We supply ready-to-build machines to a large maker of classroom construction kits, which reopens our price every year. Its teachers need a small two-wheeled driving base robot for pupils from ten up. It drives and steers on desks and floors, works an attachment at its front, and is programmed in class.

Pupils build it by hand, take it apart again and use its drives and controller in other machines. Everything must therefore follow the kit's grid and survive untrained hands, falls from a desk, and being pushed along with the power off. It lives indoors and goes back into a tray after the lesson. Schools already own micro USB chargers.

| Need | Target or limit |
|---|---|
| Volume | 150,000 a year |
| Cost | €40 ex works, 2 % less each year |
| Tray space, leads included | 150 long × 150 wide × 90 mm high |
| Mass | 500 g at most |
| Driving | 0.35 m/s while pushing with 2 N |
| Front drive | 0.07 N m continuous |
| Attachment carried on the front drive | 0.1 kg, without tipping in a sharp stop |
| Supply | 7.3 V nominal, rechargeable; 75 minutes with every drive at work |
| Wheel position at switch-on | known within 2 mm of travel |
| Free connections for sensors | at least two |
| Joints that pupils open | 40 N at most |
| Kit interfaces | 8 mm grid; holes 4.85 mm, 7.0 mm from face to far shoulder, counterbores 6.2 × 0.8 mm; cross axles 4.78 mm across, arms 1.8 mm; gears of module 1 |
| Safety | EN 71-1, EN 62115; 0.75 m fall onto a hard floor |

---

**What the wheels and the front drive must deliver**

1. *Loads.* I allow 420 g for the base and 7 g for its front bar; with the attachment it weighs 0.527 × 9.81 = 5.2 N. On wheels of 28 mm radius, a 2 N push needs 2 × 0.028 / 2 = 0.028 N m a wheel, at 119 rpm for 0.35 m/s. I rate each wheel drive at 0.035 N m and the front drive at 0.08 N m. The abuse cases are a stalled drive, a fall and a pupil's pull.

**Three motors and a controller in one tray**

2. *Motors side by side.* Each motor is a body 71.8 mm long with its output across one end. The wheel motors lie along the direction of travel, one on each side of the front drive's motor. In-line motors of the same length, laid along the wheel axis, would with two 14 mm wheels take 172 mm of the 150. The chosen bodies, stood upright under the 32 mm controller, would pass 90.

3. *Controller on top.* Behind the middle motor it would make 71.8 + 87.8 = 160 mm. On the motors, its roof stands at 71.9 mm.

4. *Wheel size.* The motors lie on an 8 mm frame that clears the floor by 8 mm. The wheel outputs are then 28 mm up, which sets 56 mm wheels.

5. *Tail.* A fixed third wheel scrubs in every turn, and a swivelling one kicks the tail sideways on reversing. A 19 mm ball, 56 mm behind the axle, does neither. Its cup has a stem that ends 0.2 mm under the controller, so a load on the tail does not pry at the pins on its 16 mm arm.

6. *Front drive 40 mm ahead of the axle.* Directly over the axle, its upper gear would lie under the controller. The price is balance: with 0.1 kg on it and no front bar, I estimate the centre of mass only 1 mm behind the axle. Moving it back by 10 mm takes about 0.52 × 10 / 45 = 0.116 kg over the ball, or 536 g in all. The mass limit forbids that, and without a bar the base would tip onto the front disc. So a low acetal bar, pinned to the front of the motor, catches the nose on a smooth foot 63 mm ahead of the axle and 1 mm off the floor. With the attachment's own centre 60 mm up, I put the whole at (0.427 × 39 + 0.1 × 60) / 0.527 = 43 mm, so only a stop of 63 / 43 = 1.5 times gravity takes the base over its foot; tyres on a desk rarely hold 1. The bar's 7 g bring the centre of mass to (0.52 × 1 − 0.007 × 59) / 0.527 = 0.2 mm behind the axle, so the foot will often touch the floor when the attachment is on: its drag, and how it takes joints in a floor, are to be tested.

**One gear train for all three**

7. *Train.* A worm would lock when pupils push the base. I use a crown wheel and two spur stages, 30/9 × 30/9 × 36/9 = 44.4 to 1. The right-angle stage comes first, where tooth forces are smallest.

8. *Cans.* At 75 % train efficiency a wheel asks 0.035 / 44.4 / 0.75 = 1.05 mN m of a 130-size can that stalls at 6.6. The front drive asks 2.4 mN m. Both cans would draw about 0.43 A for that, but the small one (7.2 Ω) would lose 1.3 W in a closed case and the wider one (3.8 Ω) 0.7 W. The front drive gets the wider can, which stalls at 14.5 mN m and is ordered in the small one's 25 mm length.

9. *Gears shared for cost.* One set of gears, output disc and sensor board serves all three motors, 450,000 a year from the same tools. The set must suit the front drive's 0.25 N m peak: 0.25 / 0.009 = 28 N on a 9-tooth pinion, over a shared face of 3.2 mm. With a form factor of 0.3 its roots see 28 / (3.2 × 0.5 × 0.3) = 58 MPa. Moist glass-filled nylon breaks near 100 MPa, so it bears a single stall. Fatigue from repeated stalls, there and in the acetal gear that takes the same 28 N, has to be worked out before release; if both last, the €40 aim need not pay for metal gears.

10. *Bearings.* The output runs in plain journals of the housing with about 0.3 mm play, and the crown wheel and middle gear on 1.2 mm steel pins. This costs little, but lets a wheel lean slightly.

11. *Position.* A sensor on the rotor would need a homing run. A ring magnet on the output, read by a Hall sensor, gives the angle at once. An error of 3° is 1.5 mm of travel.

12. *Falls.* The can's front boss lies 0.27 mm from the crown wheel. A wall of the cover stops the can after 0.15 mm at most.

**Joints that pupils open**

13. *Pins.* Split acetal pins, 4.8 mm across, have 5.3 mm lips that snap behind the kit's 7.0 mm shoulder. Their 45° back ramps let a pull close them again. Longer pins hold frame, spacer beam and castor together.

14. *Axles.* Rigid cross sockets are 0.03 mm tight over the arm tips and 0.02 mm free at the flanks, so a hand can push an axle in. Two pins at 8 mm radius share each wheel's torque.

15. *Structure.* The frame ties both wheel motors from below. Two 15-hole beams on top give pupils a mounting edge on each side.

**Power, ports and leads**

16. *Battery.* Two 3.65 V, 2,100 mAh cells in series give 7.3 V. The motors take 0.25 + 0.25 + 0.43 A and the electronics 0.3 A: 2.1 / 1.23 = 1.7 h.

17. *Overload.* Each bridge limits its current to 1.1 A, and a resettable fuse stands behind each can.

18. *Ports.* Six, three on each side: three for the drives and three free.

19. *Leads.* Each motor has a six-core ribbon about 250 mm long: two motor lines, return, 3.3 V and two data lines. A glued grommet takes its pull. Soft clips hold the wheel leads; the front drive's slack lies inside the frame.

**Making**

- Frame, beams, wheel centres, hub shells, battery case and lid: injection-moulded ABS with 0.6° draft, pockets between the holes, and slides for crosswise holes.
- Pins, axles, output discs, castor cup and front bar: moulded acetal. The 26 friction pins make 3.9 million a year; they are moulded lying down and cored from both ends. Cavities are held to 0.02 mm.
- Motor housings: moulded PC-ABS with hooks, barbed tongues and one screw.
- Gears: moulded acetal and nylon, the middle one glass-filled, gated away from the teeth.
- Castor ball, pointers, light baffle and arrow buttons: moulded ABS.
- Tyres: TPE moulded over the rim. Clips and grommets: TPU.
- Connectors, round buttons and plugs: moulded polycarbonate, the plugs round stamped phosphor bronze blades.
- Port sockets: glass-filled PPS, which survives reflow, moulded round stamped, gilded phosphor bronze contacts.
- Boards: etched and reflowed FR4.
- Bought: cans, magnets, gear pins, screws, cells, speaker, switches, USB socket, spring pins and small connectors.

**Assembly and service**

1. Press the pinion on the can, solder on its terminal board and slide the can into the shell.
2. Fill the cover with pins, sensor board and gears. Add the shell and case, drive the screw and snap in the disc.
3. Put board, buttons and speaker into the hub, drive four screws and latch in the battery.
4. Pin the wheel motors to the middle motor, then join frame, castor, side beams and hub.
5. Add clips, front gear, front bar, wheels and pointers, and plug in the leads.

Charging needs no dismantling, as the USB socket faces forward. To change the battery, the hub must come off the motors.

**Check against the brief**

- Volume: moulding and shared tools suit it; their output is to be tested.
- Cost: not costed, so neither the €40 nor the yearly 2 % is shown; prices of pieces, tools and assembly time must be added up before release. Shared gears, brushed cans, plastic gears and snap joints serve it.
- Tray space: met, about 142 × 136 × 77 mm with lead loops.
- Mass: about 427 g by estimate; to be weighed.
- Driving: the motors meet it at the nominal voltage, with 2 × 0.035 / 0.028 = 2.5 N at 135 rpm, or 0.40 m/s. About a sixth of the weight rests on the ball. A 2 N push met by the side beams, 44 mm up, would add 2 × 44 / 56 = 1.6 N there, and the base would need a tyre friction above 1, which TPE on a desk rarely gives. The front bar therefore stands 8 mm ahead of the beams and meets the load 8.5 mm up: 2 × 8.5 / 56 = 0.3 N leaves 3.2 N on the wheels. The ball, with 1.0 N on it and a friction of about 0.2 in its cup, drags with 0.2 N, so the tyres need 2.2 / 3.2 = 0.69, still to be tested on desks.
- Front drive: the motor gives 0.08 N m at 0.43 A. Its fuse holds 0.5 A at room temperature but less behind a warm can, so continuous use isn't shown: warming is to be tested, and the fuse chosen to hold 0.43 A at that heat.
- Attachment in a sharp stop: met by estimate. The nose drops 1 mm onto the front bar's foot, and only a stop above 1.5 times gravity would take the base further.
- Supply: met, 7.3 V and about 100 minutes with new cells.
- Wheel position: 1.5 mm expected; to be tested.
- Free connections: met, three.
- Programming in class: planned through a radio on the main board; its circuit and software aren't in the model yet.
- Joints: a long pin should need about 34 N, and pieces on several pins more unless they are levered off; to be tested. The castor's two long pins take 68 N in a straight pull, but with the hub off its own arm levers them out: they sit 4 mm from the edge it tilts on and the cup 20 mm, so 68 × 4 / 20 = 14 N at the cup is enough. The front bar, also on two pins, tilts off when its foot is pulled forward, with about 68 × 4 / 31 = 9 N. A wheel, on two pins and its axle, takes over 68 N straight; with pointer and axle drawn out first, it tilts off with about 34 × (4 + 20) / 40 = 20 N at the tread. The frame, on six pins, tilts off when its rear edge is pulled down, with about 34 × (4 × 4 + 2 × 20) / 56 = 34 N. The hub, on four, misses the limit: lifted at one end it takes about 34 × (2 × 4 + 2 × 84) / 88 = 68 N, and rocked off from a corner still one pin's 34 N plus its neighbours' share. Its pins need smaller lips, or the kit a prising lever; the test must cover all three.
- Kit interfaces: met as drawn; fits to be tested on moulded pieces. The motors' discs are 7.0 mm deep out to their rim, over low collars on the housings: at 5.4 mm outside the hub, they would give a pin's outer lip no shoulder to catch.
- Pushing with the power off: the train has no self-locking stage; to be tested.
- Safety standards and fall: to be tested.

design.py (build123d, millimetres) builds the pieces and their assembly, and ends with product, the parts list, where each made piece names the folder of its shop programs. Its other words: bodies: what moves as one, the first standing still; joins: how the copies of a body hold; joints: a tree, each at 0 in the pose drawn; stops: copies that meet at the end of a range; couples: gears, screws, belts and cables; rolls: how it runs on the floor; cables: drawn only; order: each copy with the way it comes from, and how far; show: about six seconds of the product at work; along: threaded on before the wire is fixed; yearly: how many are made in a year; spec: the ratings, loads, sizes and flows of such a product; drives: what moves each axis; tools: tool points with their payload. Part 1 of 3:

FILE: design.py
"""Two-wheeled driving base of a classroom building kit: hub, three angular motors, beams, pins, wheels and a ball castor."""
import math

from build123d import *


# ---------------------------------------------------------------- the building system; its pins, axles and holes need cavities held to 0.02
M = 8  # module
PLAY = 0.1  # every face stands back from the grid by this
THICK = M - 2 * PLAY
BEAM_W = 7.4
BORE = 4.85
SINK_D, SINK_H = 6.2, 0.8  # its counterbore
LEAD_IN = 0.15
GRIP = THICK - SINK_H  # from a hole's mouth to the shoulder that a pin's lips catch
RING_R, BARREL_R = 3.65, 3.5  # wall round a hole, and round a crosswise one
POCKET_W, POCKET_H = 5.4, 3.3  # coring between two holes
PIN_D, PIN_BORE, COLLAR_D, LIP_D, RIDGE_D = 4.8, 3.1, 5.9, 5.3, 4.9
SLOT_W, SLOT_L, PIN_TIP = 1.4, 6.7, M - 0.15
LIP_Z, BEAD_D = PLAY + GRIP - 0.02, 5.05  # where a lip's back ramp starts; the lower bead in the middle of a long pin
BEAD_SLOT, BEAD_SLOT_W, SHORT_SLOT_L = (1.2, 11.3), 2, 3.6  # a long pin's middle slot runs well past the bead, which must spring, and leaves this much for the end's slot
LIP_ROOM_R, LIP_ROOM_T = 2.78, 1  # the room behind a hole's shoulder, in which a pin's lips spread
AXLE_D, AXLE_ARM, AXLE_END = 4.78, 1.8, 1
AXLE_TIGHT, AXLE_FREE = 0.03, 0.02  # a socket grips the arms' tips and clears their flanks, so that a child can push the axle in
DRAFT = 0.6
SLOPE = math.tan(math.radians(DRAFT))

# ---------------------------------------------------------------- where things stand; the robot drives toward -x
WHEEL_X, WHEEL_Y, WHEEL_R = 3.5 * M, 7 * M, 28
WHEEL_TURN = 35
TOOL_X, TOOL_TURN = -1.5 * M, 62
DECK_Z = 5 * M  # top of the motors
FRAME_X, FRAME_Z = 5.5 * M, 1.5 * M
HUB_X = 5.5 * M
BEAM_Y, INNER_Y = 5 * M, 3 * M
CROSS_X, UPRIGHT_X = M / 2, -M / 2  # the grey connectors
TAIL_X, CLIP_X = 10.5 * M, 7.5 * M
CASTOR_PIN_X = 8.5 * M
BAR_X = TOOL_X - 2 * M  # the layer ahead of the front drive's motor

# ---------------------------------------------------------------- wheel, pointer, tool gear, clip, castor
WHEEL_W = 14
RIM_IN, RIM_OUT, RIM_RIB = 22.3, 23.3, 24.6
SHOULDER_R = 25  # where the tread meets the side wall
WEB_R, WEB_T, HOOP_R, HOOP_T = 14.6, 1.2, 12.4, 1
GATE_R = 2  # the tread's gate pad, let into the rim
POINTER_ROWS = [(0, 6.9, 7.2), (4, 7, 6.9), (9, 6.6, 5.8), (14, 5.2, 4.1), (18, 3.5, 2.5), (20, 2.4, 1.6)]  # radius, width, height
BEVEL_TEETH, BEVEL_BULGE = 12, 0.1  # module 1, 20 degrees, thinned by 0.15: it meshes on the grid with the kit's gears, on parallel and on crossed axles
BEVEL_ROOT = [(4.7, 0), (4.65, 1.8), (4, 2.8), (3.95, THICK / 2)]  # radius and height; toward the faces it falls clear of a crossed gear's tips
BEVEL_ROWS = [(0, 6.95, 0.52, 5.65, 1.48), (1.4, 6.9, 0.54, 5.65, 1.45), (1.45, 6.6, 0.8, 5.65, 1.43), (3, 6.35, 0.45, 4.6, 1.2), (3.9, 5.2, 0.36, 4.1, 0.92)]  # height; radius and width of the tip, and of the flank's foot
CLIP_L, CLIP_GAP, CLIP_WAIST = 11.2, 2.8, 6.3
CLIP_SOCKET = (AXLE_D - 0.08, AXLE_ARM - 0.08)  # the soft clip grips its axle all round
CLIP_NUBS, NUB_R, NUB_H = (5.6, 9.8), 0.6, 0.35  # ridges across the jaws, which keep the ribbon in
BALL_D, BALL_WALL, BALL_STEP = 19, 2, 1
DIMPLE_D, DIMPLE_H = 2, 0.6  # at each pole of the ball, it sinks the gate's scar below the rolling face
CUP_IN, CUP_OUT, CUP_MOUTH, CUP_REACH = 9.6, 11.2, 9.36, 2 * M
BAR_HALF, BAR_TOP, BAR_FOOT, BAR_NOSE, BAR_R, BAR_WALL = 19.7, -1.5 * M - PLAY, 1 - WHEEL_R, 1.5 * M - PLAY, 7.8, 1.6  # the front bar's nose, from its middle hole; the foot hangs 1 off the floor

# ---------------------------------------------------------------- motors: x along the body, z along the output
MEDIUM, LARGE = 1.5 * M, 2.5 * M  # half widths
MOTOR_FRONT, MOTOR_REAR, MOTOR_H = -1.5 * M + PLAY, 7.5 * M - PLAY, 3 * M
MID_Z = MOTOR_H / 2
ROW_Z = (M / 2, MOTOR_H - M / 2)  # the two rows of side holes
REAR_HOLE_X = 7 * M
SEAM_Z, SEAM_X, TAB_X = 8.2, 20, 21.8
WALL, FLOOR = 1.5, 1.7
BLOCK = 3.4  # wall round a side hole, inside the housing
SKIRT_R, SKIRT_Z = 11.85, 24.7
DISC_Z, DISC_PLATE, DISC_TOP = 24.9, 30.2, 4 * M - PLAY  # the disc's underside is the far shoulder of its pin holes
HOOK_W, HOOK_T, HOOK_BARB, WINDOW_W, WINDOW_Z = 3.6, 1, 0.4, 4.4, (12.4, 14.4)
TONGUE_X, TONGUE_W, TONGUE_T, TONGUE_BARB, BARB_L, TONGUE_IN = 17.8, 2.8, 2.2, 0.6, 1.2, 1.8  # the shell's four barbed tongues
MOTOR_SCREW, SCREW_SEAT = (14.4, -8), 6.9
# The gear train, 44.4 to 1
FINE, MIDDLING, COARSE, PINION, BACKLASH = 0.4, 0.45, 0.5, 9, 0.04  # the three stages' modules
ROOT_FILLET, CROWN_TIP = 0.3, 0.8  # in modules
SHIFT, PRESSURE = 0.2, math.radians(25)  # spur stages: stout teeth, for the stall torque
CROWN_SHIFT, CROWN_PRESSURE = 0.3, math.radians(20)
CROWN_TEETH, MIDDLE_TEETH, OUTPUT_TEETH = 30, 30, 36
MIDDLE_Y = 2.4
MIDDLE_AT = (math.sqrt((COARSE * (OUTPUT_TEETH + PINION) / 2) ** 2 - MIDDLE_Y**2), MIDDLE_Y)
CROWN_AT = (MIDDLE_AT[0] + math.sqrt((MIDDLING * (MIDDLE_TEETH + PINION) / 2) ** 2 - MIDDLE_Y**2), 0)
CROWN_Z, CROWN_FACE, CROWN_ROOT = 8.4, (5.9, 6.8), MID_Z - FINE * (PINION / 2 + CROWN_SHIFT + 1.15)
MIDDLE_Z, WHEEL_Z, GEAR_TOP = 10.7, 14.2, 16.3
HOOK_TOP = WHEEL_Z - 0.4  # the middle wheel runs over one of the cover's hooks
OUTPUT_Z = (10.7, 13.9)
GEAR_PIN_D, GEAR_PIN_L, GEAR_PIN_Z, GEAR_BORE, POST_R = 1.2, 16, 4.5, 1.26, 1.55
GEAR_GATE, GATE_D = 2.9, 0.9  # a gear is filled through its web or hub, this far from the axis
HUB_JOURNAL, DISC_JOURNAL, DISC_NECK, RUNNING = 7.4, 6, 7.2, 0.25
STEM, STEM_Z, STEM_SPLIT, STEM_SLOT, STEM_LEDGE, STEM_BARB, SOCKET_Z = 3.7, 8.9, 14.8, 1.1, 10.3, 0.42, 8.7
HUB_TOP = GEAR_TOP + 0.15  # where the disc's journal stands on the output gear
MAGNET_D, MAGNET_BORE, MAGNET_H, KEY_W, KEY_R = 12, 8, 2.5, 1.5, 4.6
MAGNET_Z = OUTPUT_Z[0] - MAGNET_H
CAN = {MEDIUM: (20.1, 15.1), LARGE: (24.2, 18.3)}  # diameter and flats of the 130 and 260 frames; the 260 is ordered as short as the 130
CAN_X, CAN_L, CAN_CAP, CAN_TAB_Y, CAN_TAB_HOLE = 27.5, 25, 5, 6.6, 1.4
SHAFT_D, SHAFT_L, PINION_X, PINION_L, PINION_END = 1.5, 4, 22.55, 3.8, 0.85
CRADLE_Y, RIB, CRUSH, CAN_BARB = 5, 1.1, 0.04, 0.22
CAN_STOP_X, CAN_STOP_Z = CAN_X - PLAY, FLOOR + TONGUE_BARB + 0.3  # end and underside of the cover's stop for the can; the shell's floor slides in below it
SENSOR_Z, SENSOR_T, SENSOR_X, SENSOR_NOSE, SENSOR_WIDE = 5.2, 0.8, (5.3, 27), 2.8, 7
SENSOR_TOP = SENSOR_Z + SENSOR_T
SENSOR_SCREW, GUARD_WALL = (14.9, -0.4), (2.95, 4)  # a wall on each side of the board's nose ends the pin holes there
LINK_AT, LINK_WIRES, LINK_PITCH, LINK_D, LINK_H, LINK_PLUG_Y = (23.4, 3), 4, 0.8, 0.4, 1.75, 2.7  # the sensor board's socket, which looks toward +y
LINK_X = [(k - (LINK_WIRES - 1) / 2) * LINK_PITCH for k in range(LINK_WIRES)]
TERMINAL_X, TERMINAL_T, TERMINAL_W, TERMINAL_H = 55.7, 0.8, 19.2, 7.6  # the board on the can's tabs; x is its rear face
LINK_PADS = [(8.6, 1.1 * k - 2.8) for k in range(LINK_WIRES)]
CORES, CORE_PITCH, CORE_D = 6, 1.2, 1.2
CORE_X = [(k - (CORES - 1) / 2) * CORE_PITCH for k in range(CORES)]
GROMMET_W, GROMMET_H, GROMMET_LIP, GROMMET_T = 9.3, 3.3, 0.7, MOTOR_REAR - WALL - TERMINAL_X

# ---------------------------------------------------------------- hub: about its middle, z from its underside
HUB_L, HUB_W, HUB_H = 11 * M - 2 * PLAY, 7 * M - 2 * PLAY, 4 * M - PLAY
HUB_WALL, LID_T, HUB_RELIEF = 1.4, 1.1, 0.2  # the lower walls stand back by the relief, but for a pad round each row of holes
HUB_SEAM, PORT_SEAM, PORT_RUN = 3 * M, 26, 24.4
CORNERS = [(sx * 5 * M, sy * 3 * M) for sx in (-1, 1) for sy in (-1, 1)]
COLUMN_Z = (0.5 * M, 1.5 * M, 2.5 * M)
FOOT_HOLES = [(sx * 3 * M, sy * 3 * M) for sx in (-1, 1) for sy in (-1, 1)]
GROOVE_TOP = COLUMN_Z[-1] + LIP_ROOM_R + 0.1  # of the lip rooms, which open into the battery's bay
PORT_X = (-2 * M, 0, 2 * M)
BAY_L, BAY_W, BAY_H, ROOF_Z = 69.6, 37.6, 20.2, 21.4
LATCHES, LEDGE_X, LEDGE_Z, NAIL_RIDGE = ((-1, 16), (1, 12)), 37.6, 6, 0.6  # end and width: unequal, so the battery fits one way only
HUB_SCREWS, HUB_SCREW_SEAT = [(-24, -10), (-24, 10), (21, -13), (21, 13)], 24
BOARD_Z, BOARD_T, BOARD_L, BOARD_W = 25, 1, 84.4, 50.6
BOARD_TOP = BOARD_Z + BOARD_T
USB_X, USB_Z, LAMP_Y = -42.35, 28, -M
USB_L, USB_LEGS, USB_HOLE = 5.4, [(x, y) for x in (1.9, 4.4) for y in (-3.6, 3.6)], 1.1  # the shell's legs, from its mouth
CENTRE_AT, CENTRE_D, DISH_D = (4 * M, 0), 14.4, 17.6
ARROW_W, ARROW_REACH, ARROW_SWITCH = 7.8, 20, 14.5
RADIO_AT, RADIO_D = (-4 * M, 2 * M), 8
BUTTON_GAP, FLANGE, SWITCH_H, SWITCH_TRAVEL = 0.2, 1, 2, 0.25
FLANGE_Z = HUB_H - LID_T - BUTTON_GAP  # a cap floats on its switch, so that no tolerance holds the switch down
SWITCHES = [CENTRE_AT, (CENTRE_AT[0], ARROW_SWITCH), (CENTRE_AT[0], -ARROW_SWITCH), RADIO_AT]
LED_X, LED_PITCH, BAFFLE_WALL = -1, 6.4, 1.1
BAFFLE_PEGS = [(LED_X + s * 1.5 * LED_PITCH, s * 1.5 * LED_PITCH) for s in (-1, 1)]
SPEAKER_D, SPEAKER_Z, SPEAKER_X, SPEAKER_PAD_X = 20, 14.5, 42.25, 37.4
SOCKET_W, SOCKET_L, SOCKET_H, SOCKET_WALL, SOCKET_FRAME = 12.2, 9.8, 4.75, 0.9, 2.5
LEG_X, LEG_H = 2.9, 1.5
SOCKET_BACK, SOCKET_WINDOW, SOCKET_PEGS, PEG_D = 8.3, 3.75, [(-4.9, 9.05), (4.9, 9.05)], 1.2
PLUG_W, PLUG_L, PLUG_H, NOSE_L, NOSE_Z, CHANNEL_Z, CHANNEL_END = 13, 8, 5.6, 8, (1.15, 3.75), 2.6, -1.1
NOSE, CHANNEL, GUIDE_END = SOCKET_W / 2 - SOCKET_WALL - 0.15, CORES * CORE_PITCH / 2 + 0.05, -6.7  # half widths; where the ribbon's guides end
CLAMP_Y, CLAMP_H = -5.4, 0.3  # the cap's bar, which grips the ribbon
ARM_T, ARM_BARB, CATCH_Y = 1.1, 0.42, (6.3, 7.9)  # the plug's latch arms and their windows
RAIL_Z, NOSE_RISE, BLADE_END = 1.1, 1.8, 4.8  # top of the socket's rails, underside of the nose's tip, and where the blades end
CONTACT_W, CONTACT_T, CONTACT_BEND, CONTACT_Y = 0.6, 0.2, 0.4, 11
CONTACT_RUNS = [(1.4, 0), (0.65, 45), (5.7, 7), (0.7, -35)]  # length and slope of foot, step, leaf and tip; the tip turns down, so that the plug rides onto it
BLADE_T, BLADE_Z, BED_Z = 0.3, 1, CHANNEL_Z - CORE_D / 2  # a blade stands proud of the nose
SPIKE_Y, SPIKE_W, SPIKE_H = (-2.1, -3.5), 1, 1.05  # two spikes pierce each core from below
BLADE = [(BLADE_END - 0.4, BLADE_Z), (BLADE_END, 1.35), (BLADE_END, BED_Z),
         *[(y + u, BED_Z + h) for y in SPIKE_Y for u, h in ((SPIKE_W / 2, 0), (0.15, SPIKE_H), (-0.15, SPIKE_H), (-SPIKE_W / 2, 0))][:-1], (SPIKE_Y[-1] - SPIKE_W / 2 - 0.3, BLADE_Z)]
PACK_L, PACK_W, PACK_H, PACK_WALL, PACK_LID = 69, 37, 19, 1.1, 1
CELL_L, CELL_W, CELL_T, CELL_X, CELL_Z, CELL_TAB_Y = 56, 34, 8.2, 4.8, 1.3, 7
STRAP_PADS = [(-2.6, 10), (-1, 7)]  # on the board's underside, so that the lid's window bares no pole of a cell
GUARD_X, GUARD_L, GUARD_W, GUARD_Z, GUARD_T = -28.6, 8.6, PACK_W - 2 * PACK_WALL - 0.4, 18.2, 0.8  # the case's walls and the ends of the lid's tongue locate the board
POGO_X, POGO_PITCH, POGO_STROKE = -29.5, 4, 1.4
POGO_H = BOARD_Z - GUARD_Z - GUARD_T  # as pressed, with the battery on its ledges
POGO_FREE = POGO_H + 1


# ================================================================ features that many pieces share
def level(z):
    return Plane.XY.offset(z)


def under(z):
    """A sketch plane that faces down; its y runs the other way."""
    return Plane((0, 0, z), x_dir=(1, 0, 0), z_dir=(0, 0, -1))


def flank(y):
    """A side face, looking outward; the sketch's x is the piece's x."""
    return Plane((0, y, 0), x_dir=(1, 0, 0), z_dir=(0, math.copysign(1, y), 0))


def on_flank(y, places):
    return [(x, -z if y > 0 else z) for x, z in places]


def end(x, way=1):
    """A plane across x; the sketch's y is the piece's z."""
    return Plane((x, 0, 0), x_dir=(0, way, 0), z_dir=(way, 0, 0))


def direction(start, to):
    return math.degrees(math.atan2(to[1] - start[1], to[0] - start[0]))


def patch(x0, x1, y0, y1, mode=Mode.ADD):
    """A rectangle between limits, in the open sketch."""
    with Locations(((x0 + x1) / 2, (y0 + y1) / 2)):
        Rectangle(abs(x1 - x0), abs(y1 - y0), mode=mode)


def drafted(x0, x1, y0, y1, z0, z1, mode=Mode.ADD):
    """A block or pocket that narrows from z0 toward z1 by the draft."""
    with BuildSketch(level(z0)) as base:
        patch(x0, x1, y0, y1)
    with BuildSketch(level(z1)) as tip:
        lean = abs(z1 - z0) * SLOPE
        patch(min(x0, x1) + lean, max(x0, x1) - lean, min(y0, y1) + lean, max(y0, y1) - lean)
    loft([base.sketch, tip.sketch], ruled=True, mode=mode)


def post(at, radius, z0, z1, mode=Mode.ADD):
    """A round post or cored hole with this radius at its far end z1."""
    with Locations(Plane((*at, z0), z_dir=(0, 0, z1 - z0))):
        Cone(radius + abs(z1 - z0) * SLOPE, radius, abs(z1 - z0), align=(Align.CENTER, Align.CENTER, Align.MIN), mode=mode)


def turned(points):
    """A solid of revolution about z from (radius, z) points."""
    with BuildPart() as solid:
        with BuildSketch(Plane.XZ):
            Polygon(*points, align=None)
        revolve()
    return solid.part


def mouth(narrow):
    """Half profile of a pin hole from its face inward, ending at its narrowest place."""
    wide = BORE / 2 + (narrow - SINK_H) * SLOPE
    return [(SINK_D / 2 + 0.03, 0), (SINK_D / 2 - 0.03, -SINK_H), (wide + LEAD_IN, -SINK_H), (wide, -SINK_H - LEAD_IN), (BORE / 2, -narrow)]


THROUGH_HOLE = turned([(0, 0), *mouth(THICK / 2), *[(r, -THICK - z) for r, z in mouth(THICK / 2)[-2::-1]], (0, -THICK)])
SHOULDER_HOLE = turned([(0, 0), *mouth(GRIP), (BORE / 2, -GRIP - LIP_ROOM_T / 2), (0, -GRIP - LIP_ROOM_T / 2)])  # ends in a lip room


def pin_holes(plane, places, tool=SHOULDER_HOLE):
    with Locations(plane), Locations(*places):
        add(tool, mode=Mode.SUBTRACT)


def hourglasses(plane, places, depth=POCKET_H, turn=0):
    """The cored pockets between neighbouring holes."""
    with BuildSketch() as one:
        Rectangle(M, POCKET_W)
        with GridLocations(M, M, 2, 1):
            Circle(RING_R, mode=Mode.SUBTRACT)
        fillet(one.vertices(), 0.3)
    with BuildPart(mode=Mode.PRIVATE) as core:
        extrude(one.sketch, -depth, taper=DRAFT)
    with Locations(plane), Locations(*places):
        add(core.part, rotation=(0, 0, turn), mode=Mode.SUBTRACT)


def saddle_pocket(near=POCKET_W / 2):
    """The coring between two holes that bares the wall of a crosswise hole, which runs along y."""
    with BuildPart() as core:
        with BuildSketch():
            patch(-5.2, 5.2, -near, POCKET_W / 2)
            with GridLocations(2 * M, M, 2, 1):
                Circle(RING_R, mode=Mode.SUBTRACT)
        extrude(amount=-POCKET_H, taper=DRAFT)
        with Locations((0, 0, -THICK / 2)):
            Cylinder(BARREL_R, M, rotation=(90, 0, 0), mode=Mode.SUBTRACT)
    return core.part


SADDLE = saddle_pocket()


def cross(across, arm):
    with BuildSketch() as section:
        Rectangle(across + 1, arm)
        Rectangle(arm, across + 1)
        Circle(across / 2, mode=Mode.INTERSECT)
        fillet([v for v in section.vertices() if Vector(v).length < arm], 0.3)
    return section.sketch


def cross_core(stations, across=AXLE_D, arm=AXLE_ARM):
    """A cross section swept along z through (z, growth a side) stations."""
    with BuildPart() as core:
        loft([level(z) * cross(across + 2 * grow, arm + 2 * grow) for z, grow in stations], ruled=True)
    return core.part


WAIST = (AXLE_D - AXLE_TIGHT, AXLE_ARM + AXLE_FREE)
SOCKET_FLOOR = (WAIST[0] - 2 * AXLE_END * SLOPE, WAIST[1])  # a blind socket is as tight as a waist where the axle's rounded end begins


def cross_hole(z0, z1, waist=None, section=WAIST):
    """A socket for a cross axle with a lead-in at z0, and this section at its waist; without a waist it is blind, with its floor at z1."""
    side = lambda a, b: [(a, abs(b - a) * SLOPE + 0.2), (a + math.copysign(0.3, b - a), (abs(b - a) - 0.3) * SLOPE)]
    if waist is None:
        return cross_core([*side(z0, z1), (z1, 0)], *SOCKET_FLOOR)
    return cross_core([*side(z0, waist), (waist, 0), *side(z1, waist)[::-1]], *section)


def lip_room(half, height):
    """A trough along y, open toward +z, in which the lips of two opposite pins spread."""
    with BuildPart() as room:
        with BuildSketch(Plane.XZ):
            with BuildLine():
                wide = LIP_ROOM_R + height * SLOPE
                Polyline((LIP_ROOM_R, 0), (wide, height), (-wide, height), (-LIP_ROOM_R, 0))
                ThreePointArc((-LIP_ROOM_R, 0), (0, -LIP_ROOM_R), (LIP_ROOM_R, 0))
            make_face()
        extrude(amount=half + 1, both=True)
        drafted(-M, M, -half - height * SLOPE, half + height * SLOPE, height, -M / 2, Mode.INTERSECT)
    return room.part


def lip_slit(height):
    """A slit across y, open toward +z, in which the lips of one pin spread."""
    return lip_room(LIP_ROOM_T / 2, height)


def pin_slot(start=0, length=SLOT_L):
    root, wide = start + PIN_TIP - length + SLOT_W / 2, SLOT_W / 2 + length * SLOPE
    with BuildPart() as blade:
        with BuildSketch(Plane.XZ):
            with BuildLine():
                Polyline((SLOT_W / 2, root), (wide, root + length), (-wide, root + length), (-SLOT_W / 2, root))
                ThreePointArc((-SLOT_W / 2, root), (0, root - SLOT_W / 2), (SLOT_W / 2, root))
            make_face()
        extrude(amount=COLLAR_D / 2, both=True)
    return blade.part


def lips(across, z, tip):
    """Two crescents, each the pin's own circle moved out along x, so that closed legs fit the bore.
    From z they rise at 45 degrees, which lets a pull close the legs; toward tip they lead in."""
    r, barb = PIN_D / 2, (across - PIN_D) / 2
    with BuildPart() as pair:
        with Locations((-barb, 0), (barb, 0)):
            add(turned([(0, z - 0.1), (r - barb - 0.1, z - 0.1), (r, z + barb), (r, z + barb + 0.06), (r - barb - 0.05, tip), (0, tip)]))
    return pair.part


def pin_end(start=0, bore=PIN_BORE, ridges=True, slot=SLOT_L):
    """A split, lipped pin along +z for the module that begins at start; its legs bend along x."""
    crest, tip = start + LIP_Z + (LIP_D - PIN_D) / 2 + 0.03, start + PIN_TIP
    with BuildPart() as pin:
        Cylinder(PIN_D / 2, crest, align=(Align.CENTER, Align.CENTER, Align.MIN))
        add(lips(LIP_D, start + LIP_Z, tip))
        if ridges:
            with BuildSketch(*[level(z + 2) for z in range(0, start + 1, M)]):
                Rectangle(M, 0.8)
                Circle(RIDGE_D / 2, mode=Mode.INTERSECT)
            extrude(amount=M / 2)
        post((0, 0), bore / 2 - 0.06, tip, 0, Mode.SUBTRACT)
        add(pin_slot(start, slot), mode=Mode.SUBTRACT)
    return pin.part


def collar(z0, z1, bore=0):
    return turned([(bore / 2, z0), (COLLAR_D / 2, z0), (COLLAR_D / 2, z1), (bore / 2, z1)])


# ================================================================ beams, frame, pins and axles
def beam(holes):
    with BuildPart() as part:
        with BuildSketch(level(-THICK / 2)):
            SlotCenterToCenter((holes - 1) * M, BEAM_W + THICK * SLOPE)
        extrude(amount=THICK, taper=DRAFT)
        chamfer(part.faces().sort_by(Axis.Z)[-1].edges(), 0.12)
        pin_holes(level(THICK / 2), [((k - (holes - 1) / 2) * M, 0) for k in range(holes)], THROUGH_HOLE)
        for face in (level(THICK / 2), under(-THICK / 2)):
            hourglasses(face, [((k - holes / 2 + 1) * M, 0) for k in range(holes - 1)])
    return part.part


def make_side_beam():
    return beam(15)


def make_short_beam():
    return beam(3)


FRAME_ENDS = [(x * M, s * 5 * M) for x in (-2, 0, 2) for s in (-1, 1)]  # crosswise holes of the short bars
FRAME_SIDES = [(s * 3 * M, y * M) for y in (-4, -2, 0, 2, 4) for s in (-1, 1)]  # and of the long bars


def make_frame():
    upright = [(x * M, y * M) for x in (-3, -1, 1, 3) for y in range(-5, 6, 2) if abs(x) == 3 or abs(y) == 5]
    crosswise = [(Vector(x, y), Vector(0, y).normalized()) for x, y in FRAME_ENDS] + [(Vector(x, y), Vector(x, 0).normalized()) for x, y in FRAME_SIDES]
    with BuildPart() as frame:
        with BuildSketch():
            RectangleRounded(7 * M - 2 * PLAY, 11 * M - 2 * PLAY, THICK / 2)
        extrude(amount=THICK / 2, both=True)
        for z in (-THICK / 2, THICK / 2):
            with BuildSketch(level(z)):
                Rectangle(5 * M + 0.3, 9 * M + 0.3)
                for x, y in FRAME_ENDS:
                    patch(x - SINK_D / 2, x + SINK_D / 2, 0, math.copysign(abs(y) - THICK / 2 + SINK_H, y))
                for x, y in FRAME_SIDES:
                    patch(0, math.copysign(abs(x) - THICK / 2 + SINK_H, x), y - SINK_D / 2, y + SINK_D / 2)
            extrude(amount=-z, taper=DRAFT, mode=Mode.SUBTRACT)
        pin_holes(level(THICK / 2), upright, THROUGH_HOLE)
        with Locations(*[Plane(place + out * THICK / 2, z_dir=out) for place, out in crosswise]):
            add(SHOULDER_HOLE, mode=Mode.SUBTRACT)
        with Locations(*[Plane(place + Vector(0, 0, up * THICK / 2), x_dir=out.cross(Vector(0, 0, up)), z_dir=(0, 0, up)) for place, out in crosswise for up in (-1, 1)]):
            add(saddle_pocket(near=2.05), mode=Mode.SUBTRACT)
    return frame.part


def make_friction_pin():
    with BuildPart() as pin:
        add(pin_end())
        add(collar(0, SINK_H + 0.05, PIN_BORE + 0.5))
        mirror(about=Plane.XY)
    return pin.part


def make_long_pin():
    with BuildPart() as pin:
        add(pin_end(start=M, slot=SHORT_SLOT_L))
        add(pin_end(), rotation=(180, 0, 0))
        add(collar(-SINK_H - 0.05, SINK_H + 0.05, PIN_BORE + 0.5))
        with BuildPart():  # a low bead that clicks into the counterbore of the middle layer
            add(lips(BEAD_D, LIP_Z, PIN_TIP))
            Cylinder(PIN_BORE / 2 + 0.2, 4 * M, mode=Mode.SUBTRACT)
        with BuildSketch(Plane.XZ), Locations((0, sum(BEAD_SLOT) / 2)):
            SlotOverall(BEAD_SLOT[1] - BEAD_SLOT[0], BEAD_SLOT_W, rotation=90)
        extrude(amount=M, both=True, mode=Mode.SUBTRACT)
    return pin.part


def make_axle_pin():
    with BuildPart() as pin:
        add(pin_end(), rotation=(180, 0, 0))
        add(collar(-SINK_H - 0.05, 0, PIN_BORE + 0.5))
        add(turned([(0, -SINK_H), (PIN_D / 2 - 0.2, -SINK_H), (PIN_D / 2 - 0.2, 0), (0, 0)]))
        add(cross_core([(0, 0), (M - 0.7, 0), (M - 0.3, -0.3)]))
    return pin.part


def axle(modules):
    half = modules * M / 2 - PLAY
    with BuildPart() as part:
        extrude(cross(AXLE_D, AXLE_ARM), half, both=True)
        with BuildSketch(Plane.XZ) as ends:
            patch(0, AXLE_D / 2 + 0.1, -half, half)
            fillet(ends.vertices().group_by(Axis.X)[-1], AXLE_END)
        revolve(mode=Mode.INTERSECT)
    return part.part


def make_wheel_axle():
    return axle(3)


def make_gear_axle():
    return axle(2)


def make_connector():
    """Two holes along y, one along z between them, and four pins along z."""
    leg = pin_end(bore=2.6, ridges=False)  # a narrower bore, so that polycarbonate fills the wall
    with BuildPart() as block:
        for way in (-1, 1):
            with BuildSketch(Plane.XZ):
                Rectangle(3 * M, THICK)
            extrude(amount=way * M / 2, taper=DRAFT)
        with BuildSketch():
            SlotCenterToCenter(2 * M, 2 * (RING_R - 0.1))
        extrude(amount=M, both=True, mode=Mode.INTERSECT)
        for x in (-M, M):
            for way in (-1, 1):
                with Locations(Plane((x, 0, 0), z_dir=(0, way, 0))):
                    Cone(RING_R + 0.1, RING_R + 0.05, THICK / 2, align=(Align.CENTER, Align.CENTER, Align.MIN))
        for way in (-1, 1):  # coring on both sides of the middle hole's wall
            with BuildSketch(Plane.XZ.offset(way * THICK / 2)):
                Rectangle(2 * M - 4, THICK - 2.4)
                with GridLocations(2 * M, M, 2, 1):
                    Circle(RING_R + 0.15, mode=Mode.SUBTRACT)
            extrude(amount=-way * (THICK / 2 - 0.6), taper=DRAFT, mode=Mode.SUBTRACT)
        with BuildSketch() as wall:  # the middle hole's wall, flat toward both faces
            Rectangle(2 * RING_R - 0.5, 2 * RING_R)
            chamfer(wall.vertices(), 1.2)
        extrude(amount=THICK / 2 - 0.1, both=True)
        for x in (-M, M):
            for up in (-1, 1):
                with Locations(Plane((x, 0, up * M / 2), x_dir=(0, 1, 0), z_dir=(0, 0, up))):
                    add(leg)
                    add(collar(-3 * PLAY, 0))
                    add(collar(0, SINK_H, PIN_BORE + 0.5))
        pin_holes(flank(-THICK / 2), [(-M, 0), (M, 0)], THROUGH_HOLE)
        pin_holes(level(THICK / 2), [(0, 0)], THROUGH_HOLE)
    return block.part


# ================================================================ wheel, pointer, tool gear, clip and castor
def rim_body():
    """The upper half of all that lies inside the tread; the gate pad is let in at -x."""
    top = WHEEL_W / 2
    with BuildPart() as body:
        add(turned([(0, 0), (RIM_RIB, 0), (RIM_RIB - 0.1, 1), (RIM_OUT + 0.15, 1), (RIM_OUT, top), (0, top)]))
        post((-RIM_OUT, 0), GATE_R - 0.05, top, top - 2.5, Mode.SUBTRACT)
    return body.part


def make_wheel_centre():
    top, spoke = WHEEL_W / 2, BEAM_W / 2
    with BuildPart() as wheel:
        add(rim_body())
        add(turned([(0, 0), (RIM_IN - 0.3, 0), (RIM_IN, top), (0, top)]), mode=Mode.SUBTRACT)
        post((-RIM_OUT, 0), GATE_R + 1, 0, top)
        add(rim_body(), mode=Mode.INTERSECT)
        post((0, 0), WEB_R, 0, WEB_T / 2)
        add(turned([(HOOP_R - HOOP_T - 0.05, 0), (HOOP_R + 0.05, 0), (HOOP_R, THICK / 2 - 0.5), (HOOP_R - HOOP_T, THICK / 2 - 0.5)]))
        drafted(-RIM_IN, RIM_IN, -spoke, spoke, 0, THICK / 2)
        drafted(-spoke, spoke, -RIM_IN, RIM_IN, 0, THICK / 2)
        for turn in (0, 90, 180, 270):
            face = level(THICK / 2).rotated((0, 0, turn))
            hourglasses(face, [(M / 2, 0), (1.5 * M, 0)])
            with BuildSketch(face):
                patch(2.2 * M, RIM_IN - (2 if turn == 180 else 0.6), -POCKET_W / 2, POCKET_W / 2)
                with Locations((2 * M, 0)):
                    Circle(RING_R, mode=Mode.SUBTRACT)
            extrude(amount=-POCKET_H, taper=DRAFT, mode=Mode.SUBTRACT)
        mirror(about=Plane.XY)
        pin_holes(level(THICK / 2), [(r * x, r * y) for r in (M, 2 * M) for x, y in ((1, 0), (0, 1), (-1, 0), (0, -1))], THROUGH_HOLE)
        add(cross_hole(THICK / 2, -THICK / 2, 0), mode=Mode.SUBTRACT)
    return wheel.part


def make_tyre():
    top = WHEEL_W / 2
    with BuildPart() as tyre:
        with BuildSketch(Plane.XZ) as section:
            with BuildLine():
                Polyline((SHOULDER_R + 0.5, top), (RIM_IN - 2, top), (RIM_IN - 2, -top), (SHOULDER_R + 0.5, -top))
                ThreePointArc((SHOULDER_R + 0.5, -top), (WHEEL_R, 0), (SHOULDER_R + 0.5, top))
            make_face()
            fillet(section.vertices().group_by(Axis.X)[-1], 1.2)
        revolve()
        add([rim_body(), rim_body().mirror(Plane.XY)], mode=Mode.SUBTRACT)
        for face in (level(top), under(-top)):  # the gate's dimple
            with BuildSketch(face):
                with Locations((-RIM_OUT, 0)):
                    Circle(1.1)
            extrude(amount=-0.3, taper=20, mode=Mode.SUBTRACT)
    return tyre.part


def arch(x, width, height, z=0):
    """A ridged section of the pointer's blade."""
    with BuildSketch(end(x)) as section:
        with BuildLine():
            Line((-width / 2, z), (width / 2, z))
            for s in (-1, 1):
                ThreePointArc((s * width / 2, z), (s * width * 0.38, z + height * 0.55), (s * width * 0.08, z + height))
            Line((-width * 0.08, z + height), (width * 0.08, z + height))
        make_face()
    return section.sketch


def make_pointer():
    with BuildPart() as tooth:
        loft([arch(*row) for row in POINTER_ROWS])
        with BuildPart(mode=Mode.SUBTRACT):  # cored from the wheel's side
            loft([arch(4.6, 4.4, 5.4, -0.5), arch(9, 4, 4.6, -0.5), arch(14, 2.6, 2.9, -0.5)])
        post((0, 0), RING_R - 0.05, 0, THICK)
        chamfer(tooth.faces().sort_by(Axis.Z)[-1].edges(), 0.15)
        post((0, 0), AXLE_D / 2 + 0.15, THICK, THICK - 0.6, Mode.SUBTRACT)
        add(cross_hole(0, THICK - 0.6, THICK / 2), mode=Mode.SUBTRACT)
    return tooth.part


def make_bevel_gear():
    with BuildPart() as tooth:
        for z, tip, land, foot, root in BEVEL_ROWS:
            with BuildSketch(level(z)):
                with BuildLine():
                    Polyline((foot, root / 2), (3.8, root / 2), (3.8, -root / 2), (foot, -root / 2))
                    SagittaArc((foot, -root / 2), (tip, -land / 2), -BEVEL_BULGE)
                    Line((tip, -land / 2), (tip, land / 2))
                    SagittaArc((tip, land / 2), (foot, root / 2), -BEVEL_BULGE)
                make_face()
        loft(ruled=True)
    with BuildPart() as gear:
        add(turned([(0, 0), *BEVEL_ROOT, (0, THICK / 2)]))
        with PolarLocations(0, BEVEL_TEETH):
            add(tooth.part)
        add(turned([(3.3, THICK / 2), (3.35, THICK / 2 - 0.25), (3.65, THICK / 2 - 0.25), (3.7, THICK / 2)]), mode=Mode.SUBTRACT)
        mirror(about=Plane.XY)
        add(cross_hole(THICK / 2, -THICK / 2, 0), mode=Mode.SUBTRACT)
    return gear.part


def make_cable_clip():
    """A hub for the axle pin, and two jaws along +x for the ribbon."""
    top, half = THICK / 2, RING_R - 0.05
    with BuildPart() as clip:
        add(turned([(0, -top), (half, -top), (half, 1.3 - top), (CLIP_WAIST / 2, 1.3 - top), (CLIP_WAIST / 2, top - 1.3), (half, top - 1.3), (half, top), (0, top)]))
        for way in (-1, 1):
            with BuildSketch(Plane.XZ) as jaws:
                patch(0, CLIP_L, -top, top)
                patch(3.2, CLIP_L, -CLIP_GAP / 2, CLIP_GAP / 2, Mode.SUBTRACT)
                patch(0, 2.1, 1.3 - top, top - 1.3, Mode.SUBTRACT)
                fillet(jaws.vertices().group_by(Axis.X)[-1], 0.6)
            extrude(amount=way * (half - 0.05), taper=DRAFT)
            with Locations(*[Plane((x, 0, s * (CLIP_GAP / 2 - NUB_H + NUB_R)), z_dir=(0, -way, 0)) for x in CLIP_NUBS for s in (-1, 1)]):
                Cone(NUB_R, NUB_R - 0.05, half - 0.05, align=(Align.CENTER, Align.CENTER, Align.MIN))
        for z in (-top, top):
            drafted(4.4, CLIP_L - 1.1, -2.4, 2.4, z, z - math.copysign(1.4, z), Mode.SUBTRACT)
            post((0, 0), AXLE_D / 2 + 0.3, z, z - math.copysign(0.4, z), Mode.SUBTRACT)
        with BuildSketch(Plane.XZ):
            SlotOverall(4.6, 1, rotation=90)
        extrude(amount=M, both=True, mode=Mode.SUBTRACT)
        add(cross_hole(top - 0.4, 0.4 - top, 0, CLIP_SOCKET), mode=Mode.SUBTRACT)
    return clip.part


LUG_Z = 3.5 * M - BALL_D / 2  # middle of the cup's lug, over the ball's centre
CUP_TOP = DECK_Z - PLAY - BALL_D / 2  # the cup's stem bears on the hub's rear wall, so that a load on the ball does not pry the pins


def finger_slots():
    """They part the castor's cup into four fingers."""
    with BuildPart() as slots:
        for turn in (45, 135):
            with BuildSketch(Plane.XZ.rotated((0, 0, turn))):
                Trapezoid(1.5, 10, 90 - DRAFT)
            extrude(amount=CUP_OUT + 0.2, both=True)
    return slots.part


def make_castor_cup():
    """About the ball's centre; the lug lies toward -x."""
    rim, top = -math.sqrt(CUP_IN**2 - CUP_MOUTH**2), LUG_Z + THICK / 2
    with BuildPart() as cup:
        with BuildSketch(Plane.XZ):
            Circle(CUP_OUT)
            Circle(CUP_IN, mode=Mode.SUBTRACT)
            Polygon((0, CUP_OUT), (0, 0), (CUP_MOUTH, rim), (CUP_MOUTH + 0.4, rim - 0.9), (CUP_OUT, rim - 0.9), (CUP_OUT + 1, 0), (CUP_OUT + 1, CUP_OUT), align=None, mode=Mode.INTERSECT)
        revolve()
        with BuildPart():  # the hollow stem and the arm to the lug
            drafted(-CUP_REACH, 3.7, -3.7, 3.7, LUG_Z - THICK / 2, top)
            drafted(-3.75, 3.75, -3.75, 3.75, 8, LUG_Z - THICK / 2)
            drafted(-3.6, 3.6, -3.6, 3.6, top, CUP_TOP)
            drafted(-2.4, 2.4, -2.4, 2.4, CUP_TOP, CUP_OUT, Mode.SUBTRACT)
            drafted(-CUP_REACH + 4.8, -3.6, -2.4, 2.4, top, LUG_Z - THICK / 2 + 1.3, Mode.SUBTRACT)
            Sphere(CUP_IN + 0.5, mode=Mode.SUBTRACT)
        with BuildSketch(level(LUG_Z - THICK / 2)):
            with Locations((-CUP_REACH, 0)):
                SlotCenterToCenter(2 * M, BEAM_W + THICK * SLOPE, rotation=90)
        extrude(amount=THICK, taper=DRAFT)
        pin_holes(level(top), [(-CUP_REACH, y) for y in (-M, 0, M)], THROUGH_HOLE)
        for face in (level(top), under(top - THICK)):
            hourglasses(face, [(-CUP_REACH, -M / 2), (-CUP_REACH, M / 2)], turn=90)
        add(finger_slots(), mode=Mode.SUBTRACT)
    return cup.part


def ball_half(spigot):
    r, step = BALL_D / 2, BALL_D / 2 - BALL_WALL / 2
    with BuildPart() as half:
        with BuildSketch(Plane.XZ):
            Circle(r)
            Circle(r - BALL_WALL, mode=Mode.SUBTRACT)
            patch(0, r, 0, r, Mode.INTERSECT)
            if spigot:
                patch(r - BALL_WALL, step - 0.02, -BALL_STEP + 0.1, 0)
            else:
                patch(0, step, 0, BALL_STEP, Mode.SUBTRACT)
        revolve()
        post((0, 0), DIMPLE_D / 2, r, r - DIMPLE_H, Mode.SUBTRACT)
    return half.part


def make_ball_spigot_half():
    return ball_half(True)


def make_ball_socket_half():
    return ball_half(False)


def bar_nose(less=0):
    """The front bar's nose, rounded over and under; with less, its core, which opens to the rear."""
    middle, back = (BAR_FOOT + BAR_TOP) / 2, BAR_R - BAR_NOSE
    with BuildPart() as nose:
        with BuildSketch(end(0, -1)) as face:
            patch(less - BAR_HALF, BAR_HALF - less, BAR_FOOT + less, BAR_TOP - less)
            fillet(face.vertices(), 4 - less)
        extrude(amount=BAR_NOSE + 1, taper=DRAFT)
        with BuildSketch(Plane.XZ):
            with Locations((back, middle)):
                Circle(BAR_R - less)
            patch(back, 1, BAR_FOOT if less else middle, BAR_TOP + 1)
        extrude(amount=3 * M, both=True, mode=Mode.INTERSECT)
    return nose.part


def make_front_bar():
    """About its middle hole; the nose hangs below the row of holes and catches the base when it tips."""
    with BuildPart() as bar:
        add(bar_nose())
        with BuildSketch(end(-THICK / 2)):  # the web between nose and holes
            patch(-15.5, 15.5, BAR_TOP - 0.2, -3.2)
        extrude(amount=THICK, taper=DRAFT)
        with Locations(end(0)):
            add(beam(5))
        with Locations(end(THICK / 2)), Locations((0, -7.6)):
            add(coring(27.8, 6.8, 6), mode=Mode.SUBTRACT)
        add(bar_nose(BAR_WALL), mode=Mode.SUBTRACT)
    return bar.part


# ================================================================ motors
def motor_blank(half, white):
    """The outside of a motor: its white front or its azure rear."""
    with BuildPart() as body:
        with BuildSketch(Plane.XZ) as side:
            patch(MOTOR_FRONT, MOTOR_REAR, PLAY, MOTOR_H - PLAY)
            fillet(side.vertices(), THICK / 2)
        extrude(amount=half - PLAY, both=True)
        with BuildSketch():
            patch(MOTOR_FRONT - 1, SEAM_X, -half, half)
            Polygon((SEAM_X, -6), (TAB_X, -4.2), (TAB_X, 4.2), (SEAM_X, 6), align=None)
        extrude(amount=MOTOR_H, mode=Mode.INTERSECT if white else Mode.SUBTRACT)
    return body.part


def lane(half):
    """Half the room between the blocks that hold the side holes."""
    return half - PLAY - GRIP if half == MEDIUM else half - PLAY - M - 1


def motor_room(half, row_z, floor_z):
    """Hollows a white half from the seam: full width as far as the hole blocks, then between them and behind them."""
    inner, bay = half - PLAY - WALL, M + BLOCK + (0.2 if half == MEDIUM else 0.6)
    drafted(MOTOR_FRONT + WALL, TAB_X + 2, -max(lane(half), MEDIUM - PLAY - WALL), max(lane(half), MEDIUM - PLAY - WALL), SEAM_Z, row_z, Mode.SUBTRACT)
    drafted(MOTOR_FRONT + 2.5, TAB_X + 2, -lane(half), lane(half), SEAM_Z, floor_z, Mode.SUBTRACT)
    drafted(bay, TAB_X + 2, -inner, inner, SEAM_Z, floor_z, Mode.SUBTRACT)


def side_holes(half, z, up):
    """One row of holes in both flanks of a white half; each opens into a trough or, at the large motor's front, a slit."""
    shoulder = half - PLAY - GRIP
    for x in (-M, M) if half == MEDIUM else (M,):
        with Locations(Plane((x, 0, z), x_dir=(1, 0, 0), z_dir=(0, 0, up))):
            add(lip_room(shoulder, abs(z - SEAM_Z)), mode=Mode.SUBTRACT)
    for s in (-1, 1):
        pin_holes(flank(s * (half - PLAY)), on_flank(s, [(-M, z), (M, z)]))
        if half == LARGE:
            with Locations((-M, s * (shoulder - LIP_ROOM_T / 2), z)):
                add(lip_slit(SEAM_Z - ROW_Z[0]), mode=Mode.SUBTRACT)


def front_pockets():
    """In each flank of the large motor, they bare the wall of the front hole; a slit at its end takes a pin's lips."""
    shoulder = MOTOR_FRONT + GRIP
    for s in (-1, 1):
        with BuildPart() as pocket:
            with BuildSketch(flank(s * (LARGE - PLAY))):
                with Locations(*on_flank(s, [((MOTOR_FRONT + 1.1 + shoulder + LIP_ROOM_T) / 2, MID_Z)])):
                    Rectangle(GRIP + LIP_ROOM_T - 1.1, MOTOR_H - 2 * BEAM_W)
                with Locations(*on_flank(s, [(-M, z) for z in ROW_Z])):
                    Circle(RING_R + 0.1, mode=Mode.SUBTRACT)
            extrude(amount=-THICK / 2, taper=DRAFT)
            with Locations(end(shoulder, -1)), Locations((-s * 2 * M, MID_Z)):
                Cylinder(BARREL_R, M, align=(Align.CENTER, Align.CENTER, Align.MIN), mode=Mode.SUBTRACT)
            with Locations(Plane((shoulder + LIP_ROOM_T / 2 - 0.1, s * 2 * M, MID_Z), x_dir=(0, 0, 1), z_dir=(0, s, 0))):
                add(lip_slit(THICK / 2))
        add(pocket.part, mode=Mode.SUBTRACT)


def barb_seats(half, face, deep):
    """Where the barbs of the shell's tongues lie in the floor or ceiling of a white half."""
    for s in (-1, 1):
        drafted(TONGUE_X - 0.1, TONGUE_X + BARB_L + 0.03, s * (half - TONGUE_IN + 0.05), s * (half - TONGUE_IN - TONGUE_W - 0.1), face, face + deep, Mode.SUBTRACT)


def journal_boss(half, z0, z1):
    if half == MEDIUM:
        drafted(-5, 5, -5.2, 5.2, z0, z1)
    else:
        post((0, 0), 5, z0, z1)


def post_web(half, z0, z1):
    """Ties the middle gear's post to the hole block, along the force of the last mesh."""
    drafted(MIDDLE_AT[0], MIDDLE_AT[0] + 1.3, MIDDLE_Y, lane(half) + 2, z0, z1)


def pin_seat(at, z0, z1, play, lead):
    """A blind hole for a gear pin, with a lead-in at z0: the holes of cover and case trap the pin."""
    r = GEAR_PIN_D / 2 + play
    with Locations(at):
        add(turned([(0, z1), (r, z1), (r, z0 + math.copysign(lead, z1 - z0)), (r + lead, z0), (0, z0)]), mode=Mode.SUBTRACT)


def hook_places(half):
    """Planes on the inside of the case's wall: x points out through the window."""
    if half == LARGE:
        return [Plane((MOTOR_FRONT + WALL, y, 0), x_dir=(-1, 0, 0), z_dir=(0, 0, 1)) for y in (-8.2, 8.2)]
    return [Plane((x, s * (half - PLAY - WALL), 0), x_dir=(0, s, 0), z_dir=(0, 0, 1)) for x in (-6, M) for s in (-1, 1)]


def motor_cover(half):
    row_top, catch = ROW_Z[0] + POCKET_W / 2 + 1, WINDOW_Z[0] + 0.15
    with BuildPart() as hook:
        with BuildSketch(Plane.XZ):
            Polygon((-HOOK_T - 0.15, row_top - 0.2), (0.3, row_top - 0.2), (0.3, SEAM_Z), (-0.06, SEAM_Z), (-0.06, catch), (HOOK_BARB, catch), (HOOK_BARB, catch + 0.4),
                    (-0.2, HOOK_TOP), (-HOOK_T - 0.06, HOOK_TOP), align=None)
        extrude(amount=HOOK_W / 2, both=True)
    with BuildPart() as stop:  # two ribs under the board reach into the shell and keep the can off the crown wheel
        for s in (-1, 1):
            drafted(M + BLOCK - 1, CAN_STOP_X, s * (GUARD_WALL[0] - 0.07), s * (GUARD_WALL[1] + 0.07), FLOOR - 0.5, SENSOR_Z)
        drafted(CROWN_AT[0], CAN_STOP_X, -GUARD_WALL[1], GUARD_WALL[1], FLOOR - 0.5, CAN_STOP_Z + FLOOR)  # their web takes the gate, below the can's face
        drafted(CAN_STOP_X - RIB, CAN_STOP_X, -GUARD_WALL[1], GUARD_WALL[1], CAN_STOP_Z, SENSOR_Z)  # the wall that the can meets
        with BuildSketch():
            patch(TAB_X, CAN_X, -half, half)
        extrude(amount=CAN_STOP_Z, mode=Mode.SUBTRACT)
    with BuildPart() as cover:
        add(motor_blank(half, True))
        split(bisect_by=level(SEAM_Z), keep=Keep.BOTTOM)
        motor_room(half, row_top, FLOOR)
        journal_boss(half, FLOOR, MAGNET_Z - 0.3)
        side_holes(half, ROW_Z[0], 1)
        pin_holes(under(PLAY), [(0, M / 2 - half), (0, half - M / 2)])
        for s in (-1, 1):
            post((0, s * (half - M / 2)), LIP_ROOM_R, SEAM_Z, PLAY + GRIP, Mode.SUBTRACT)
            with Locations(flank(s * (half - PLAY))), Locations(*on_flank(s, [(0, ROW_Z[0])])):
                add(SADDLE, mode=Mode.SUBTRACT)
            drafted(2.5, M + BLOCK, s * (GUARD_WALL[0] - 0.07), s * (GUARD_WALL[1] + 0.07), FLOOR - 0.5, row_top)
        add(stop.part)
        drafted(4.2, SENSOR_X[0] + 1.2, -1, 1, FLOOR - 0.5, SENSOR_Z)  # the board's seats
        drafted(CROWN_AT[0] - 0.6, CROWN_AT[0] + 0.6, -4.5, 4.5, FLOOR - 0.5, SENSOR_Z)
        post(SENSOR_SCREW, 1.75, FLOOR - 0.5, SENSOR_Z)
        post(SENSOR_SCREW, 0.68, SENSOR_Z, FLOOR - 0.3, Mode.SUBTRACT)
        post((0, 0), (HUB_JOURNAL + RUNNING) / 2, SEAM_Z, PLAY, Mode.SUBTRACT)
        post_web(half, FLOOR - 0.5, row_top)
        for at, top in ((MIDDLE_AT, MIDDLE_Z - 0.1), (CROWN_AT, CROWN_Z)):  # the teeth press the crown wheel onto its post
            post(at, POST_R, FLOOR - 0.5, top)
            pin_seat(at, top, GEAR_PIN_Z, 0.01, LEAD_IN)
        post(MOTOR_SCREW, 3.2, FLOOR, SEAM_Z)
        if half == LARGE:
            front_pockets()
            with BuildSketch(level(SEAM_Z)), Locations(MOTOR_SCREW):  # a rim that locates the case, open toward the crown wheel
                Circle(3.2)
                Circle(2.14, mode=Mode.SUBTRACT)
                Rectangle(M, M, rotation=direction(MOTOR_SCREW, CROWN_AT) - 45, align=Align.MIN, mode=Mode.SUBTRACT)
            extrude(amount=1)
        post(MOTOR_SCREW, 2.25, PLAY, SCREW_SEAT, Mode.SUBTRACT)
        post(MOTOR_SCREW, 1.2, SCREW_SEAT, SEAM_Z, Mode.SUBTRACT)
        barb_seats(half, FLOOR, -TONGUE_BARB)
        with Locations(*hook_places(half)):
            add(hook.part)
    return cover.part

def motor_case(half):
    row_top, ceiling, top = ROW_Z[1] - BLOCK, MOTOR_H - FLOOR, MOTOR_H - PLAY
    with BuildPart() as case:
        add(motor_blank(half, True))
        split(bisect_by=level(SEAM_Z), keep=Keep.TOP)
        post((0, 0), SKIRT_R - 0.03, ROW_Z[1], SKIRT_Z)
        post((0, 0), SKIRT_R - 1, SKIRT_Z, top, Mode.SUBTRACT)
        post((0, 0), 4.9, top, DISC_Z - 0.15)
        motor_room(half, row_top, ceiling)
        journal_boss(half, ceiling, row_top)
        side_holes(half, ROW_Z[1], -1)
        post((0, 0), (DISC_JOURNAL + RUNNING) / 2, DISC_Z, row_top, Mode.SUBTRACT)
        post((0, 0), DISC_NECK / 2 + 0.2, DISC_Z, ceiling, Mode.SUBTRACT)
        post_web(half, ceiling + 0.5, row_top)
        for at in (MIDDLE_AT, CROWN_AT):
            post(at, POST_R, ceiling + 0.5, GEAR_TOP + 0.15)
            pin_seat(at, GEAR_TOP + 0.15, GEAR_PIN_Z + GEAR_PIN_L + 0.2, 0.02, 0.35)
        post(MOTOR_SCREW, 2.1, ceiling, SEAM_Z)
        if half == MEDIUM:
            drafted(MOTOR_SCREW[0] - 1.2, MOTOR_SCREW[0] + 1.2, MOTOR_SCREW[1], 0.8 - half, ceiling, SEAM_Z)
            for s in (-1, 1):  # coring between the side holes
                drafted(BLOCK + 0.2 - M, M - BLOCK - 0.2, s * 4.6, s * (half - PLAY - WALL - 0.15), row_top, ceiling, Mode.SUBTRACT)
        post(MOTOR_SCREW, 0.85, SEAM_Z, SCREW_SEAT + 10.5, Mode.SUBTRACT)
        barb_seats(half, ceiling, TONGUE_BARB)
        for place in hook_places(half):
            with BuildSketch(Plane(place.origin + place.x_dir * WALL + Vector(0, 0, sum(WINDOW_Z) / 2), x_dir=place.y_dir, z_dir=place.x_dir)):
                Rectangle(WINDOW_W, WINDOW_Z[1] - WINDOW_Z[0])
            extrude(amount=-WALL - 0.2, mode=Mode.SUBTRACT)
        if half == LARGE:
            pin_holes(end(MOTOR_FRONT, -1), [(-2 * M, MID_Z), (2 * M, MID_Z)])
            for s in (-1, 1):
                face = flank(s * (half - PLAY))
                with Locations(face), Locations(*on_flank(s, [(0, ROW_Z[1])])):
                    add(coring(9, POCKET_W, 5.8, rings=True), mode=Mode.SUBTRACT)
                with Locations(face), Locations(*on_flank(s, [(3.8, MID_Z + 0.5)])):
                    add(coring(13.4, 6.2, 5.7), mode=Mode.SUBTRACT)
            front_pockets()
    return case.part


def coring(length, width, depth, rings=False):
    """A drafted pocket under z = 0; with rings it keeps clear of a hole at each end."""
    with BuildPart() as core:
        with BuildSketch():
            Rectangle(length + 2 * rings, width)
            if rings:
                with GridLocations(2 * M, M, 2, 1):
                    Circle(RING_R, mode=Mode.SUBTRACT)
        extrude(amount=-depth, taper=DRAFT)
    return core.part


def shell_room(x, y, z0, z1, pads=None):
    """A room that runs back from the shell's mouth to x, with half width y at the mouth."""
    with BuildSketch(end(SEAM_X)) as opening:
        patch(-y, y, z0, z1)
        for s in (-1, 1) if pads else ():
            for z in (0, MOTOR_H):
                patch(s * pads, s * (y + 1), z, z + math.copysign(FLOOR + TONGUE_T, MID_Z - z), Mode.SUBTRACT)
    extrude(opening.sketch, x - SEAM_X, taper=DRAFT)


def crush_rib(root, way, stations):
    """A ridged rib along x that stands from a (y, z) root toward the can; each station is x and the rib's height there."""
    sections = []
    for x, height in stations:
        half, bevel = RIB / 2 + (x - CAN_X) * SLOPE, 0.45 - (x - CAN_X) * SLOPE / 2
        with BuildSketch(end(x), mode=Mode.PRIVATE) as section:
            with Locations(root):
                Polygon((0, -half), (height - bevel, -half), (height, bevel - half), (height, half - bevel), (height - bevel, half), (0, half), rotation=way, align=None)
        sections.append(section.sketch)
    loft(sections, ruled=True, mode=Mode.SUBTRACT)


def motor_shell(half):
    inner, gap = half - PLAY - WALL, half - PLAY - GRIP
    can_d, flats = CAN[half]
    holes = [REAR_HOLE_X] if half == MEDIUM else [REAR_HOLE_X - 2 * M, REAR_HOLE_X]
    stop, shrink = CAN_X + CAN_L, (REAR_HOLE_X - SEAM_X) * SLOPE
    with BuildPart() as hollow:
        shell_room(holes[0] - BLOCK - 0.1, inner, FLOOR, MOTOR_H - FLOOR, pads=half - TONGUE_IN - TONGUE_W)
        shell_room(stop, gap + (holes[0] - SEAM_X) * SLOPE, FLOOR, MOTOR_H - FLOOR)
        shell_room(MOTOR_REAR - WALL, inner, M - shrink, 2 * M + shrink)
        shell_room(REAR_HOLE_X + 0.4, gap - 2.1 + shrink, ROW_Z[0] - 1.3, ROW_Z[1] + 1.3)
        for s in (-1, 1):  # ribs that cradle the can; barbs on the side ribs hold it until the cover's stop does
            seat, side = MID_Z - flats / 2 + CRUSH, half - can_d / 2 + CRUSH
            for z, way in ((0, 90), (MOTOR_H, -90)):
                crush_rib((s * CRADLE_Y, z), way, [(CAN_X - 1, 1), (CAN_X + 4, seat), (stop - CAN_CAP, seat), (stop, seat + 0.3)])
            crush_rib((s * half, MID_Z), 90 + 90 * s, [(CAN_X - 3, 1), (CAN_X - 2, side - 0.5), (CAN_X - 0.3, side + CAN_BARB), (CAN_X + 0.25, side + CAN_BARB), (CAN_X + 0.45, side),
                                                      (stop - CAN_CAP, side), (MOTOR_REAR, side + 0.15)])
    with BuildPart() as recess:  # round each rear corner, in which the lips of the rear pins spread; it is shut off from the inside
        with BuildSketch(end(MOTOR_REAR)):
            patch(-gap - 0.05, gap + 0.05, ROW_Z[1] - LIP_ROOM_R - 0.15, MOTOR_H + 1)
        extrude(amount=stop + 0.7 - MOTOR_REAR, taper=DRAFT)
        with BuildPart(mode=Mode.SUBTRACT) as block:
            with BuildSketch(end(stop)):
                patch(LIP_ROOM_T - gap, gap - LIP_ROOM_T, MID_Z, MOTOR_H - 1.55)
            extrude(amount=MOTOR_REAR - 2 - stop, taper=DRAFT)
            fillet(block.edges().group_by(Axis.X)[-1].sort_by(Axis.Z)[-1], 2)
        mirror(about=level(MID_Z))
    with BuildPart() as shell:
        add(motor_blank(half, False))
        add(hollow.part, mode=Mode.SUBTRACT)
        add(recess.part, mode=Mode.SUBTRACT)
        for s in (-1, 1):
            y = s * (half - PLAY)
            pin_holes(flank(y), on_flank(y, [(x, z) for x in holes for z in ROW_Z]))
            if half == LARGE:
                with Locations(flank(y)), Locations(*on_flank(y, [(REAR_HOLE_X - M, z) for z in ROW_Z])):
                    add(coring(9, POCKET_W - 0.8, 5.6, rings=True), mode=Mode.SUBTRACT)
            with BuildSketch(Plane.XZ.offset(-s * (half - TONGUE_IN - TONGUE_W / 2))):  # tongues that the white halves trap between them
                for z, inward in ((FLOOR, 1), (MOTOR_H - FLOOR, -1)):
                    patch(TONGUE_X, SEAM_X, z, z + inward * TONGUE_T)
                    patch(TONGUE_X, TONGUE_X + BARB_L, z, z - inward * (TONGUE_BARB - 0.05))
            extrude(amount=TONGUE_W / 2, both=True)
        with BuildSketch(end(MOTOR_REAR)):  # the ribbon's way out
            with Locations((0, MID_Z)):
                RectangleRounded(GROMMET_W - 0.06, GROMMET_H - 0.06, 1)
        extrude(amount=-WALL - 0.1, mode=Mode.SUBTRACT)
    return shell.part


def make_medium_cover():
    return motor_cover(MEDIUM)


def make_medium_case():
    return motor_case(MEDIUM)


def make_medium_shell():
    return motor_shell(MEDIUM)


def make_large_cover():
    return motor_cover(LARGE)
